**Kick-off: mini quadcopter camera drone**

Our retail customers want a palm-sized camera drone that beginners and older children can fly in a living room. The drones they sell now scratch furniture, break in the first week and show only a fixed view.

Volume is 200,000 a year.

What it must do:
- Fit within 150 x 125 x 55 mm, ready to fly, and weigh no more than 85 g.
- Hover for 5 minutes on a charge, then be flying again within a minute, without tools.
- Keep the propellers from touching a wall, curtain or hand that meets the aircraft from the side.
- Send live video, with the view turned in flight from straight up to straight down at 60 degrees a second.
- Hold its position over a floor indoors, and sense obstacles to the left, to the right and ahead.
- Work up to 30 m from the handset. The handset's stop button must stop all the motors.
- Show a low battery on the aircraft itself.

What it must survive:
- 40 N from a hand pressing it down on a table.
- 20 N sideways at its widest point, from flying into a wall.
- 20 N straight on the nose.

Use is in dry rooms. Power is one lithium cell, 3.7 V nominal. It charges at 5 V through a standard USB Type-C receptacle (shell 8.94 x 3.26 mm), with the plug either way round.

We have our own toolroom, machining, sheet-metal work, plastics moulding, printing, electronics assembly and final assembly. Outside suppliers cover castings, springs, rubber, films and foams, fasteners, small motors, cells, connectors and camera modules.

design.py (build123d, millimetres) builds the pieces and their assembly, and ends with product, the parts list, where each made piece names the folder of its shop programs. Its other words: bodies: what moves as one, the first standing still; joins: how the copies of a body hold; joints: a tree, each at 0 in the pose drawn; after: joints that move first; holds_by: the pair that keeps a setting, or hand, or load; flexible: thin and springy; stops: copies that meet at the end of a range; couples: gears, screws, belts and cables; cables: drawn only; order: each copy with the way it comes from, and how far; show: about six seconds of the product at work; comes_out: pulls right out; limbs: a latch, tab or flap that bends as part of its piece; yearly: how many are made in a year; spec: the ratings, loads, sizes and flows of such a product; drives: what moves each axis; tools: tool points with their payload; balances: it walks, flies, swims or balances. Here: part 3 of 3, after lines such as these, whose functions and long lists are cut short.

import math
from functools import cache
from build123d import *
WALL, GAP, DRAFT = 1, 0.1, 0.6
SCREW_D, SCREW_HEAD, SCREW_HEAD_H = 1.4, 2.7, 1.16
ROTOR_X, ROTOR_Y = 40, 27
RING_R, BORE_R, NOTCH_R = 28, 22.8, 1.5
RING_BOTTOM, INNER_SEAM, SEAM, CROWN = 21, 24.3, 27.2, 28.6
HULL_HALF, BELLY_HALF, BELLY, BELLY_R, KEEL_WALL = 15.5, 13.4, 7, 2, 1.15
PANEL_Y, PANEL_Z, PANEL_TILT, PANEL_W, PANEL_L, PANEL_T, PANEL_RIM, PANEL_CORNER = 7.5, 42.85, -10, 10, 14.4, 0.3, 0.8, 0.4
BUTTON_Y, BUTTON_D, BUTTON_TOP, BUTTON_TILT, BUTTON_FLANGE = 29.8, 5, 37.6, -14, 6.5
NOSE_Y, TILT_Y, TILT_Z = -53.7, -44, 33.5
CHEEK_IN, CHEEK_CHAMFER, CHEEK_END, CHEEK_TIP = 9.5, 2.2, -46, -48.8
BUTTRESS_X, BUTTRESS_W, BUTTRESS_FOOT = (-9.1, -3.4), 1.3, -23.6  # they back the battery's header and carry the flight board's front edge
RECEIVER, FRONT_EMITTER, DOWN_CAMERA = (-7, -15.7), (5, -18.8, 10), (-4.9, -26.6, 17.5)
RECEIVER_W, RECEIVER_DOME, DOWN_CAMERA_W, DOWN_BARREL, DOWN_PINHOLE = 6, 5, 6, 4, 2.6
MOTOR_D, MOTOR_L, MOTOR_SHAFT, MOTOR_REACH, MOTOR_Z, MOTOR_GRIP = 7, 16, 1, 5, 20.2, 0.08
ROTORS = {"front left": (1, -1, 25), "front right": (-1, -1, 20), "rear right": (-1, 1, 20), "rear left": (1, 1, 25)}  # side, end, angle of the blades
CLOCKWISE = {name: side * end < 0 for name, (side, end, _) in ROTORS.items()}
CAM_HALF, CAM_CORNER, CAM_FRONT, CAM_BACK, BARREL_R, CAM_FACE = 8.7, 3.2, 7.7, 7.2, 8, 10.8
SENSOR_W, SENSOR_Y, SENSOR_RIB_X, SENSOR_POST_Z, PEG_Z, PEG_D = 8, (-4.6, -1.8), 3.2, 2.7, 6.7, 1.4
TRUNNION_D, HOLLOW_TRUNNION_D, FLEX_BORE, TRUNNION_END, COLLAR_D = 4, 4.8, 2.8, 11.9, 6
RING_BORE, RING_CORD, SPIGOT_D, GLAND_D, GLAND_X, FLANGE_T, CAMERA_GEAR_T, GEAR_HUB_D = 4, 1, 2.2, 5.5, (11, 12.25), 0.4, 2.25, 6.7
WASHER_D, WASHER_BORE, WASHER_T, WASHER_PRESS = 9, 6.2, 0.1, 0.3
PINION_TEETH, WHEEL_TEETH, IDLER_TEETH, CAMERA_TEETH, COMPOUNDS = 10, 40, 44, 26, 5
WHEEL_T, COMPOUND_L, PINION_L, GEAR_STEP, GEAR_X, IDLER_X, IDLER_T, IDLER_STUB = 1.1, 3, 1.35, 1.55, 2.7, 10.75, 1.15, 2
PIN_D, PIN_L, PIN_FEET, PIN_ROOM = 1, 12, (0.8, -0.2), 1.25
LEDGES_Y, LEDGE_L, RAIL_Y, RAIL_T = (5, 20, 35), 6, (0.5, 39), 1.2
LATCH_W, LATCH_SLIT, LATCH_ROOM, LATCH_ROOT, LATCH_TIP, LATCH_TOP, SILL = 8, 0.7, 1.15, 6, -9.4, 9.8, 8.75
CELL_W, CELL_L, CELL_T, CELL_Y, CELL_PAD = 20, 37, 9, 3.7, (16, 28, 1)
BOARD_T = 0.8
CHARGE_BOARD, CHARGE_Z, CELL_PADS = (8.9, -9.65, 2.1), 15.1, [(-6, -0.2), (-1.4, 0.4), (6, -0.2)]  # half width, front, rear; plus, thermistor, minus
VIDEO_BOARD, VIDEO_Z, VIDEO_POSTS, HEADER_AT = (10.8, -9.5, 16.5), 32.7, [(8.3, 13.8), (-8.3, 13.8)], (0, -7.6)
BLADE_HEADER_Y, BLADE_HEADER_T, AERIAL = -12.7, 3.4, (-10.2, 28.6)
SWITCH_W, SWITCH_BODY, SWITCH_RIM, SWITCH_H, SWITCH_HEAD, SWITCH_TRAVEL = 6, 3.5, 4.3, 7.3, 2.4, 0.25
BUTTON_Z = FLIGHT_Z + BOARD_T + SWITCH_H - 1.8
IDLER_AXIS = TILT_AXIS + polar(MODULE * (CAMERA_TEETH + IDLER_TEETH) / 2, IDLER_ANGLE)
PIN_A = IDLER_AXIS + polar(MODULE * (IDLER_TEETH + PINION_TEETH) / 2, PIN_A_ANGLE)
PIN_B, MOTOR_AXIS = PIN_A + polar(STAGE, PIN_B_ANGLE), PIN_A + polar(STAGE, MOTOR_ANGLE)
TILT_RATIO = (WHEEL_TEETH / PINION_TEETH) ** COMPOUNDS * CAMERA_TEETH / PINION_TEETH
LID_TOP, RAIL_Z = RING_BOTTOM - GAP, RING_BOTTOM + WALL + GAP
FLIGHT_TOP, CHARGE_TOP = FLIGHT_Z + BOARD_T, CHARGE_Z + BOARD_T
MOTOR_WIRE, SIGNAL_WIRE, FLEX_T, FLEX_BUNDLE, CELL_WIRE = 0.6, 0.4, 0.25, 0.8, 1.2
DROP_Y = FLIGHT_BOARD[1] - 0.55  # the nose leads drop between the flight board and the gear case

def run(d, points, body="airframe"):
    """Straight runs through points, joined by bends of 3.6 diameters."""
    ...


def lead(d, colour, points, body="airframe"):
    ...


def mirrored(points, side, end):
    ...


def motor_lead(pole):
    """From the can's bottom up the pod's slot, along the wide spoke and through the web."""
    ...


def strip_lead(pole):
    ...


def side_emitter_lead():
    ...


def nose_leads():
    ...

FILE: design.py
def camera_flexes():
    """The nose camera's flex is slit into strips 0.7 wide and bundled. It turns back in the housing and twists freely over 15 mm along the tilt axis,
    which stretches the strips' edges by 0.1% at the stops. The downward camera's is flat, 2.5 wide."""
    x, socket, cheek = -6.6, VIDEO_BOARD[1], -TRUNNION_END - 1.2
    top, low = VIDEO_Z + BOARD_T + 0.5, VIDEO_Z - 0.5
    loop, out = SENSOR_W / 2 + 2.95, TILT_Y + sum(SENSOR_Y) / 2
    nose = run(FLEX_BUNDLE, [(SENSOR_W / 2, out, TILT_Z), (loop, out, TILT_Z), (loop, out + 5.6, TILT_Z), (-4, TILT_Y, TILT_Z), (-7, TILT_Y, TILT_Z)], "camera")
    nose += run(FLEX_BUNDLE, [(-CHEEK_IN, TILT_Y, TILT_Z), (cheek, TILT_Y, TILT_Z), (cheek, -26, TILT_Z), (x, -14, top), (x, socket, top)])
    y, z = DOWN_CAMERA[1] + DOWN_CAMERA_W / 2, DOWN_CAMERA[2] + 1.8
    middle = sum(BUTTRESS_X) / 2
    down = run(FLEX_T, [(middle, y, z), (middle, DROP_Y, z), (middle, DROP_Y, low), (x, socket, low)])
    return [{"d": d, "finish": "#c8781e plastic", "through": way} for d, way in ((FLEX_BUNDLE, nose), (FLEX_T, down))]


# ---------------------------------------------------------------- product

def moulded(folder, material="ABS", finish="#a4a7aa plastic"):
    return {"folder": folder, "material": material, "finish": finish}


def bought(name, material, finish, grams):
    return {"bought": name, "material": material, "finish": finish, "grams": grams}


def copies(name, count):
    return [f"{name}-{k + 1}" for k in range(count)]


def put(names, way, travel):
    return {"put": [names] if isinstance(names, str) else names, "from": way, "travel": travel}


UP, DOWN, LEFT, RIGHT, AHEAD, BEHIND = [0, 0, 1], [0, 0, -1], [1, 0, 0], [-1, 0, 0], [0, -1, 0], [0, 1, 0]
# Thrust, with 0.08 ohm in the pack and 0.08 in each motor's transistor, plug and leads: 4 x 27 g from a full cell (2.2 A, 43000 rpm), 4 x 25 g from a half empty one;
# that is 1.4 and 1.3 times the weight. Hover takes 0.78 mN m at 36000 rpm and four fifths of the throttle: a tenth over the motors' continuous rating, for five minutes.
ROTOR_MOTOR = "coreless motor 7 x 16, shaft 1, 3.7 V, 19000 rpm a volt, 0.35 ohm, 2.2 A"
TILT_MOTOR_RPM = 12000 * 3.7
TILT_SPEED = round(TILT_MOTOR_RPM * 6 / TILT_RATIO * 0.63 * 0.95)  # degrees a second at 63% duty, less the twentieth that friction and drag take
TILT_MOTOR = "coreless motor 4 x 8, knurled shaft 0.7, 3.7 V, 12000 rpm a volt, 0.1 A stalled"
SWITCH = "tactile switch 6 x 6 x 7.3, surface mount, square head, 1.6 N"
PROPELLERS = ["Propeller clockwise-1", "Propeller anticlockwise-1", "Propeller clockwise-2", "Propeller anticlockwise-2"]
SCREWS = {"Frame": 5, "Cheek": 8, "Chin": 4, "Gear cover": 4, "Gearbox": 4, "Board": 4, "Video": 4, "Battery": 5}
GEARS = [("idler", IDLER_AXIS, "Idler gear-1"),
         *[(f"{name} gear", (PIN_A, PIN_B)[k % 2], f"Compound gear-{k + 1}") for k, name in enumerate(("first", "second", "third", "fourth", "fifth"))][::-1],
         ("tilt rotor", MOTOR_AXIS, "Motor pinion-1")]
ON_FLIGHT_BOARD = [*copies("Motor socket", 4), *copies("Lamp socket", 2), "Nose socket-1", "Tilt socket-1", "Video socket-1"]
LATCH_LIFT = 4.5  # degrees
spin = lambda turns: {name: 360 * turns * (-1 if CLOCKWISE[name] else 1) for name in ROTORS}

product = {
    "name": "Mini ring-guard camera quadcopter",
    "yearly": 200000,
    "pieces": {
        # The ABS of frame and shell is lightly pigmented: the ring lights shine through its thin walls, and blink for pairing and a low cell
        "Lower frame": moulded("lower_frame"),
        "Upper shell": moulded("upper_shell"),
        "Nose cover": moulded("nose_cover"),
        "Chin": moulded("chin"),
        "Power button": moulded("power_button"),
        "Motor cap": moulded("motor_cap"),
        "Battery tray": moulded("battery_tray"),
        "Battery lid": moulded("battery_lid"),
        "Camera front": moulded("camera_front", finish="#3c3d40 plastic"),
        "Camera back": moulded("camera_back", finish="#3c3d40 plastic"),
        "Lens bezel": moulded("lens_bezel", finish="black plastic"),
        "Gear frame": moulded("gear_frame", finish="black plastic"),
        "Gear cover": moulded("gear_cover", finish="black plastic"),
        "Propeller clockwise": moulded("propeller_cw", "PP", "black plastic"),
        "Propeller anticlockwise": moulded("propeller_ccw", "PP", "black plastic"),
        "Motor pinion": moulded("motor_pinion", "acetal (POM)", "white plastic"),
        "Compound gear": moulded("compound_gear", "acetal (POM)", "white plastic"),
        "Idler gear": moulded("idler", "acetal (POM)", "white plastic"),
        "Camera gear": moulded("camera_gear", "acetal (POM)", "white plastic"),
        "Icon panel": {"folder": "icon_panel", "material": "PC", "finish": "black plastic"},
        "Lens window": {"folder": "lens_window", "material": "PC", "finish": "clear"},
        "Barometer collar": {"folder": "barometer_collar", "material": "foam", "finish": "black foam"},
        "Barometer foam": {"folder": "barometer_foam", "material": "foam", "finish": "black foam"},
        "Cell pad": {"folder": "cell_pad", "material": "foam", "finish": "black foam"},
        "Flight board": {"folder": "flight_board", "material": "FR4", "finish": "green plastic"},
        "Charge board": {"folder": "charge_board", "material": "FR4", "finish": "green plastic"},
        "Rotor motor": bought(ROTOR_MOTOR, "steel, nickel plated", "nickel", 2.7),
        "Rotor shaft": bought(ROTOR_MOTOR, "stainless steel", "steel", 0.15),
        "Tilt motor": bought(TILT_MOTOR, "steel, nickel plated", "nickel", 0.5),
        "Tilt motor shaft": bought(TILT_MOTOR, "stainless steel", "steel", 0.03),
        "Gear pin": {"bought": f"ISO2338 {PIN_D}x{PIN_L}"},
        "Clutch ring": {"bought": f"ORING {RING_BORE}x{RING_CORD}", "material": "NBR rubber", "finish": "black rubber"},
        "Drag washer": {**bought(f"curved spring washer {WASHER_BORE} x {WASHER_D} x {WASHER_T}", "stainless spring steel 301", "steel", 0.03), "flexible": True},
        "Light strip": bought("self-adhesive flexible LED strip, 12 blue LEDs with resistors, 3.7 V, 60 mA", "polyimide", "#3c64ff plastic", 0.2),
        "Infrared emitter": bought("infrared emitter diode 3 mm, 940 nm, 50 mA", "epoxy", "black plastic", 0.1),
        "Infrared receiver": bought("infrared receiver with a 5 mm dome, 38 kHz, 3 V", "epoxy", "black plastic", 0.25),
        "Nose camera": bought("camera module 8 x 8, 720p, on slit and bundled flex", "PC", "#20262c plastic", 0.5),
        "Downward camera": bought("optical flow camera module 6 x 6, on flex", "PC", "black plastic", 0.2),
        "Video module": bought("Wi-Fi video and optical flow module for two cameras, 3.7 V, 0.25 A", "FR4", "#1e4f9a paint", 2.2),
        "Power switch": bought(SWITCH, "PA6", "black plastic", 0.25),
        "Power switch stem": bought(SWITCH, "acetal (POM)", "grey plastic", 0.04),
        "Motor socket": bought("low board socket 1.2 mm, 2 poles, surface mount, 3 A", "PA6", "white plastic", 0.06),
        "Motor plug": bought("low crimp plug 1.2 mm, 2 poles, 3 A", "PA6", "white plastic", 0.05),
        "Lamp socket": bought("board socket 1.25 mm, 6 poles, angled", "PA6", "white plastic", 0.14),
        "Lamp plug": bought("crimp plug 1.25 mm, 6 poles", "PA6", "white plastic", 0.12),
        "Nose socket": bought("board socket 1.25 mm, 5 poles, upright", "PA6", "white plastic", 0.11),
        "Nose plug": bought("crimp plug 1.25 mm, 5 poles", "PA6", "white plastic", 0.1),
        "Tilt socket": bought("board socket 1.25 mm, 2 poles, upright", "PA6", "white plastic", 0.06),
        "Tilt plug": bought("crimp plug 1.25 mm, 2 poles", "PA6", "white plastic", 0.05),
        "Video socket": bought("pin socket 1.27 mm, 4 poles", "PA6", "black plastic", 0.08),
        "Blade header": bought("battery blade connector 2.5 mm, 3 poles, 10 A", "PA6", "black plastic", 0.35),
        "Blade socket": bought("battery blade socket 2.5 mm, 3 poles, 10 A", "PA6", "grey plastic", 0.35),
        "USB socket": bought("USB-C socket, upright, 6 poles, 5 V", "stainless steel", "steel", 0.4),
        "Cell": bought("lithium polymer pouch cell 902035, 3.7 V, 0.5 Ah, 25 C, with 10 A protection board and 10k thermistor", "cell in aluminium foil", "aluminium", 13),
        **{f"{name} screw": {"bought": f"TAPPING {SCREW_D}x{length}", "finish": "nickel"} for name, length in SCREWS.items()},
    },
    "bodies": {
        "airframe": ["Lower frame-1"],
        **{f"{name} rotor": [f"Rotor shaft-{k + 1}", PROPELLERS[k]] for k, name in enumerate(ROTORS)},
        "camera": ["Camera front-1", "Camera back-1", "Nose camera-1", "Lens window-1", "Lens bezel-1", "Camera gear-1", "Clutch ring-1", "Drag washer-1"],
        **{name: [copy] for name, _, copy in GEARS},
        "tilt rotor": ["Motor pinion-1", "Tilt motor shaft-1"],
        "power key": ["Power switch stem-1", "Power button-1"],
        "battery": ["Battery tray-1", "Battery lid-1", "Cell pad-1", "Cell-1", "Charge board-1", "USB socket-1", "Blade socket-1", *copies("Battery screw", 4)],
    },

    "joins": [
        *[[motor, "Lower frame-1", "press"] for motor in copies("Rotor motor", 4)],
        *[[cap, "Lower frame-1", "snap"] for cap in copies("Motor cap", 4)],
        *[[propeller, shaft, "press"] for propeller, shaft in zip(PROPELLERS, copies("Rotor shaft", 4))],
        *[[lamp, "Lower frame-1", "glue"] for lamp in copies("Light strip", 4) + copies("Infrared emitter", 3)],
        ["Nose cover-1", "Upper shell-1", "snap"],  # the cheek screws keep its hook from sliding off the rib
        ["Icon panel-1", "Upper shell-1", "glue"], ["Downward camera-1", "Chin-1", "glue"],
        ["Camera back-1", "Camera front-1", "glue"], ["Lens bezel-1", "Camera front-1", "glue"],
        ["Clutch ring-1", "Camera front-1", "press"], ["Camera gear-1", "Clutch ring-1", "press"],
        ["Tilt motor-1", "Gear frame-1", "glue"], ["Motor pinion-1", "Tilt motor shaft-1", "press"],
        *[[pin, "Gear frame-1", "press"] for pin in copies("Gear pin", 2)],
        *[[part, "Flight board-1", "solder"] for part in (*ON_FLIGHT_BOARD, "Blade header-1", "Power switch-1")],
        *[[plug, plug.replace("plug", "socket"), "press"] for plug in (*copies("Motor plug", 4), *copies("Lamp plug", 2), "Nose plug-1", "Tilt plug-1")],  # their friction locks
        ["Barometer collar-1", "Flight board-1", "glue"], ["Barometer foam-1", "Barometer collar-1", "glue"], ["Power button-1", "Power switch stem-1", "press"],
        ["USB socket-1", "Charge board-1", "solder"], ["Blade socket-1", "Charge board-1", "solder"],
        ["Cell pad-1", "Battery tray-1", "glue"], ["Cell-1", "Cell pad-1", "glue"],
    ],
    "joints": [
        *[{"name": name, "type": "hinge", "on": "airframe", "moves": f"{name} rotor", "at": [side * ROTOR_X, end * ROTOR_Y, MOTOR_Z], "axis": UP} for name, (side, end, _) in ROTORS.items()],
        {"name": "tilt", "type": "hinge", "on": "airframe", "moves": "camera", "at": [0, TILT_Y, TILT_Z], "axis": RIGHT, "range": [-90, 90], "holds_by": ["Drag washer-1", "Chin-1"]},
        *[{"name": name, "type": "hinge", "on": "airframe", "moves": name, "at": [GEAR_X, axis.X, axis.Y], "axis": RIGHT} for name, axis, _ in GEARS],
        {"name": "power", "type": "slide", "on": "airframe", "moves": "power key", "at": [0, BUTTON_Y, BUTTON_Z], "axis": DOWN, "range": [0, SWITCH_TRAVEL]},
        {"name": "battery", "type": "slide", "on": "airframe", "moves": "battery", "at": [0, LEDGES_Y[1], RAIL_Z], "axis": BEHIND, "range": [0, 40], "comes_out": True,
         "after": {"latch": LATCH_LIFT}},
    ],
    "limbs": [{"name": "latch", "of": "Battery tray-1", "box": [[-LATCH_W / 2 - 0.3, LATCH_TIP - 1, BELLY - 1], [LATCH_W / 2 + 0.3, LATCH_ROOT, LATCH_TOP + 0.3]],
               "at": [0, LATCH_ROOT, BELLY + WALL / 2], "axis": RIGHT, "range": [0, LATCH_LIFT]}],
    "stops": [{"joint": "tilt", "at": 90, "between": ["Camera front-1", "Nose cover-1"]}, {"joint": "tilt", "at": -90, "between": ["Camera front-1", "Chin-1"]}],
    "couples": [
        {"follows": "idler", "drive": "tilt", "ratio": -CAMERA_TEETH / IDLER_TEETH, "between": ["Idler gear-1", "Camera gear-1"]},
        *[{"follows": fast[0], "drive": slow[0], "ratio": -(IDLER_TEETH if slow[0] == "idler" else WHEEL_TEETH) / PINION_TEETH, "between": [fast[2], slow[2]]} for slow, fast in zip(GEARS, GEARS[1:])],
    ],
    "drives": [
        *[{"joint": name, "by": [f"Rotor motor-{k + 1}", f"Rotor shaft-{k + 1}"], "rated": 0.0007, "peak": 0.0011, "speed": 43000 * 6} for k, name in enumerate(ROTORS)],
        {"joint": "tilt", "by": ["Tilt motor-1", "Tilt motor shaft-1"], "rated": 0.003, "peak": 0.007, "speed": TILT_SPEED},  # the clutch limits the torque; the controller times the angle from the lower stop
    ],
    "tools": [{"on": "Lens bezel-1", "at": [0, TILT_Y - CAM_FACE, TILT_Z], "payload_kg": 0}],
    "balances": True,
    # Rails. Cell: 3.7 V, 5.5 A in hover and 9.5 A at most, over the blade connector and a 3 milliohm shunt with its amplifier to the flight board's inner planes; charged with 0.5 A from USB 5 V, each CC line with its own 5.1 kilohm resistor to ground.
    #   The thermistor is taped to the cell; its lead goes to the charger and over the middle blade to the controller.
    #   Cell, behind the main switch, a P-channel transistor that the button turns on and the controller holds, 0.3 A: regulator, voltage divider and the video module,
    #   which feeds both cameras over their flexes. Switched off, the aircraft draws a few microamperes.
    #   3.0 V, 60 mA from the regulator: controller, gyro, barometer, radio, infrared receiver.
    # Rotor motors: a 5 milliohm transistor, which bears the 10 A of a stall, and a diode each, 2.2 A over two leads to a 3 A plug, plus on pole 2 of all four.
    #   By the shunt the controller keeps the sum under 9.5 A, and stops all four within 50 ms when a jammed rotor draws more than its throttle explains.
    # Tilt motor: H-bridge, 0.1 A, over the tilt plug. Light strips (0.24 A): one transistor, over the 6-pole side plugs.
    # Infrared emitters (35 mA): a transistor each, fired in turn, so that the one receiver tells left, right and ahead apart; poles 3 and 4 of the side plugs, 4 and 5 of the nose plug.
    #   Receiver: poles 1 to 3 of the nose plug.
    # Stop: the handset's button, by radio, turns the four motor transistors off; pull-down resistors keep them off in reset.
    #   A watchdog timer with its own clock resets a controller that hangs for 0.1 s; the motors then stay off until the handset starts them. After 1 s without a radio signal the aircraft lands and stops them.
    "cables": [
        *[lead(MOTOR_WIRE, colour, mirrored(motor_lead(pole * end * side), side, end)) for name, (side, end, _) in ROTORS.items()
          for pole, colour in zip((1, -1), ("red", "blue") if CLOCKWISE[name] else ("white", "black"))],
        *[lead(SIGNAL_WIRE, colour, mirrored(strip_lead(pole), side, end)) for side, end, _ in ROTORS.values() for pole, colour in ((1, "red"), (-1, "black"))],
        *[lead(SIGNAL_WIRE, "red" if side * end > 0 else "black", mirrored(side_emitter_lead(), side, end)) for side, end, _ in ROTORS.values()],
        *nose_leads(),
        *camera_flexes(),
        *[lead(d, colour, [(x, CELL_Y, CHARGE_Z - d / 2), (x, y, CHARGE_Z - d / 2)], "battery")
          for (x, y), d, colour in zip(CELL_PADS, (CELL_WIRE, MOTOR_WIRE, CELL_WIRE), ("red", "white", "black"))],
        lead(SIGNAL_WIRE, "white", [(*AERIAL, FLIGHT_TOP), (*AERIAL, FLIGHT_TOP + 4), (-12, 20, FLIGHT_TOP + 4.2), (-12, 1, FLIGHT_TOP + 4.2)]),  # radio aerial, a quarter wave
        lead(SIGNAL_WIRE, "grey", [(9, 9, VIDEO_Z + BOARD_T), (9, 9, VIDEO_Z + 5), (9, -8, VIDEO_Z + 7), (-2, -8, VIDEO_Z + 7)]),  # Wi-Fi aerial
    ],
    "order": [
        {"put": ["Lower frame-1"]},
        # Each motor's plug goes ahead of it, edgewise through the pod's slot and up through the web; its leads are then pressed past the nibs
        *[put([f"Rotor motor-{k}", f"Rotor shaft-{k}"], UP, 25) for k in (1, 2, 3, 4)],
        put(copies("Motor cap", 4), UP, 20),
        put(copies("Light strip", 4), UP, 15),
        put(copies("Infrared emitter", 3), UP, 25),
        put("Infrared receiver-1", UP, 30),
        put("Chin-1", UP, 30),
        put(copies("Chin screw", 2), UP, 25),
        put("Downward camera-1", UP, 25),
        {"group": "camera", "steps": [
            {"put": ["Camera front-1"]}, put("Nose camera-1", BEHIND, 15), put("Camera back-1", BEHIND, 10),
            put("Lens window-1", AHEAD, 5), put("Lens bezel-1", AHEAD, 5), put("Drag washer-1", LEFT, 6), put("Clutch ring-1", LEFT, 5), put("Camera gear-1", LEFT, 5)]},
        {"group": "gearbox", "steps": [
            {"put": ["Gear frame-1"]}, put(copies("Gear pin", 2), LEFT, 14), put(["Tilt motor-1", "Tilt motor shaft-1"], RIGHT, 15), put("Motor pinion-1", LEFT, 12),
            *[put(gear, LEFT, 12) for gear in (*copies("Compound gear", COMPOUNDS), "Idler gear-1", "Gear cover-1")], put(copies("Gear cover screw", 2), LEFT, 10)]},
        {"group": "tilt unit", "steps": [{"put": ["@gearbox"]}, put("@camera", RIGHT, 22)]},
        put("@tilt unit", UP, 30),
        put(copies("Gearbox screw", 2), UP, 25),
        {"group": "flight board", "steps": [
            {"put": ["Flight board-1"]}, put(ON_FLIGHT_BOARD, UP, 8), put("Blade header-1", DOWN, 8), put(["Power switch-1", "Power switch stem-1"], UP, 8),
            put("Barometer collar-1", UP, 8), put("Barometer foam-1", UP, 8), put("Power button-1", UP, 8)]},
        put("@flight board", UP, 25),
        put(copies("Board screw", 3), UP, 15),
        put(copies("Motor plug", 4), UP, 15),
        *[{"put": [plug], "path": [[side * 4, 0, 0], [0, 0, 15]]} for side, plug in zip((1, -1), copies("Lamp plug", 2))],
        put(["Nose plug-1", "Tilt plug-1"], UP, 15),
        put("Video module-1", UP, 15),
        put(copies("Video screw", 2), UP, 15),
        put("Upper shell-1", UP, 25),
        put(copies("Frame screw", 14), DOWN, 25),
        put("Nose cover-1", UP, 20),
        put(copies("Cheek screw", 2), DOWN, 20),
        put("Icon panel-1", UP, 10),
        put(PROPELLERS, UP, 15),
        {"group": "charge board", "steps": [{"put": ["Charge board-1"]}, put(["USB socket-1", "Blade socket-1"], UP, 10)]},
        {"group": "battery", "steps": [  # cell and charge board are soldered together first and laid in as one
            {"put": ["Battery tray-1"]}, put("Cell pad-1", UP, 15), put("Cell-1", UP, 15), put("@charge board", UP, 10), put("Battery lid-1", UP, 10), put(copies("Battery screw", 4), UP, 10)]},
        put("@battery", BEHIND, 70),
    ],
    "show": [
        {"move": {"power": SWITCH_TRAVEL}, "seconds": 0.3},
        {"light": True, "move": {**spin(1), "power": 0}, "seconds": 0.8},
        {"move": {**spin(5), "tilt": 90}, "seconds": 90 / TILT_SPEED, "steady": True},
        {"move": {**spin(13), "tilt": -90}, "seconds": 180 / TILT_SPEED, "steady": True},
        {"move": {**spin(17), "tilt": 0}, "seconds": 90 / TILT_SPEED, "steady": True},
    ],
    "spec": {"size": [136, 110, 47], "grams": 68, "volts": 3.7, "watts": 20, "run_hours": 0.085, "loads": [
        {"on": "Upper shell-1", "newtons": 40, "way": DOWN, "at": [0, PANEL_Y, PANEL_Z]},  # a hand presses it on the table
        {"on": "Lower frame-1", "newtons": 20, "way": RIGHT, "at": [ROTOR_X + RING_R, ROTOR_Y, SEAM]},  # it flies into a wall, a ring first
        {"on": "Camera front-1", "newtons": 20, "way": BEHIND, "at": [0, TILT_Y - CAM_FACE, TILT_Z]},  # or the nose first
    ]},
}
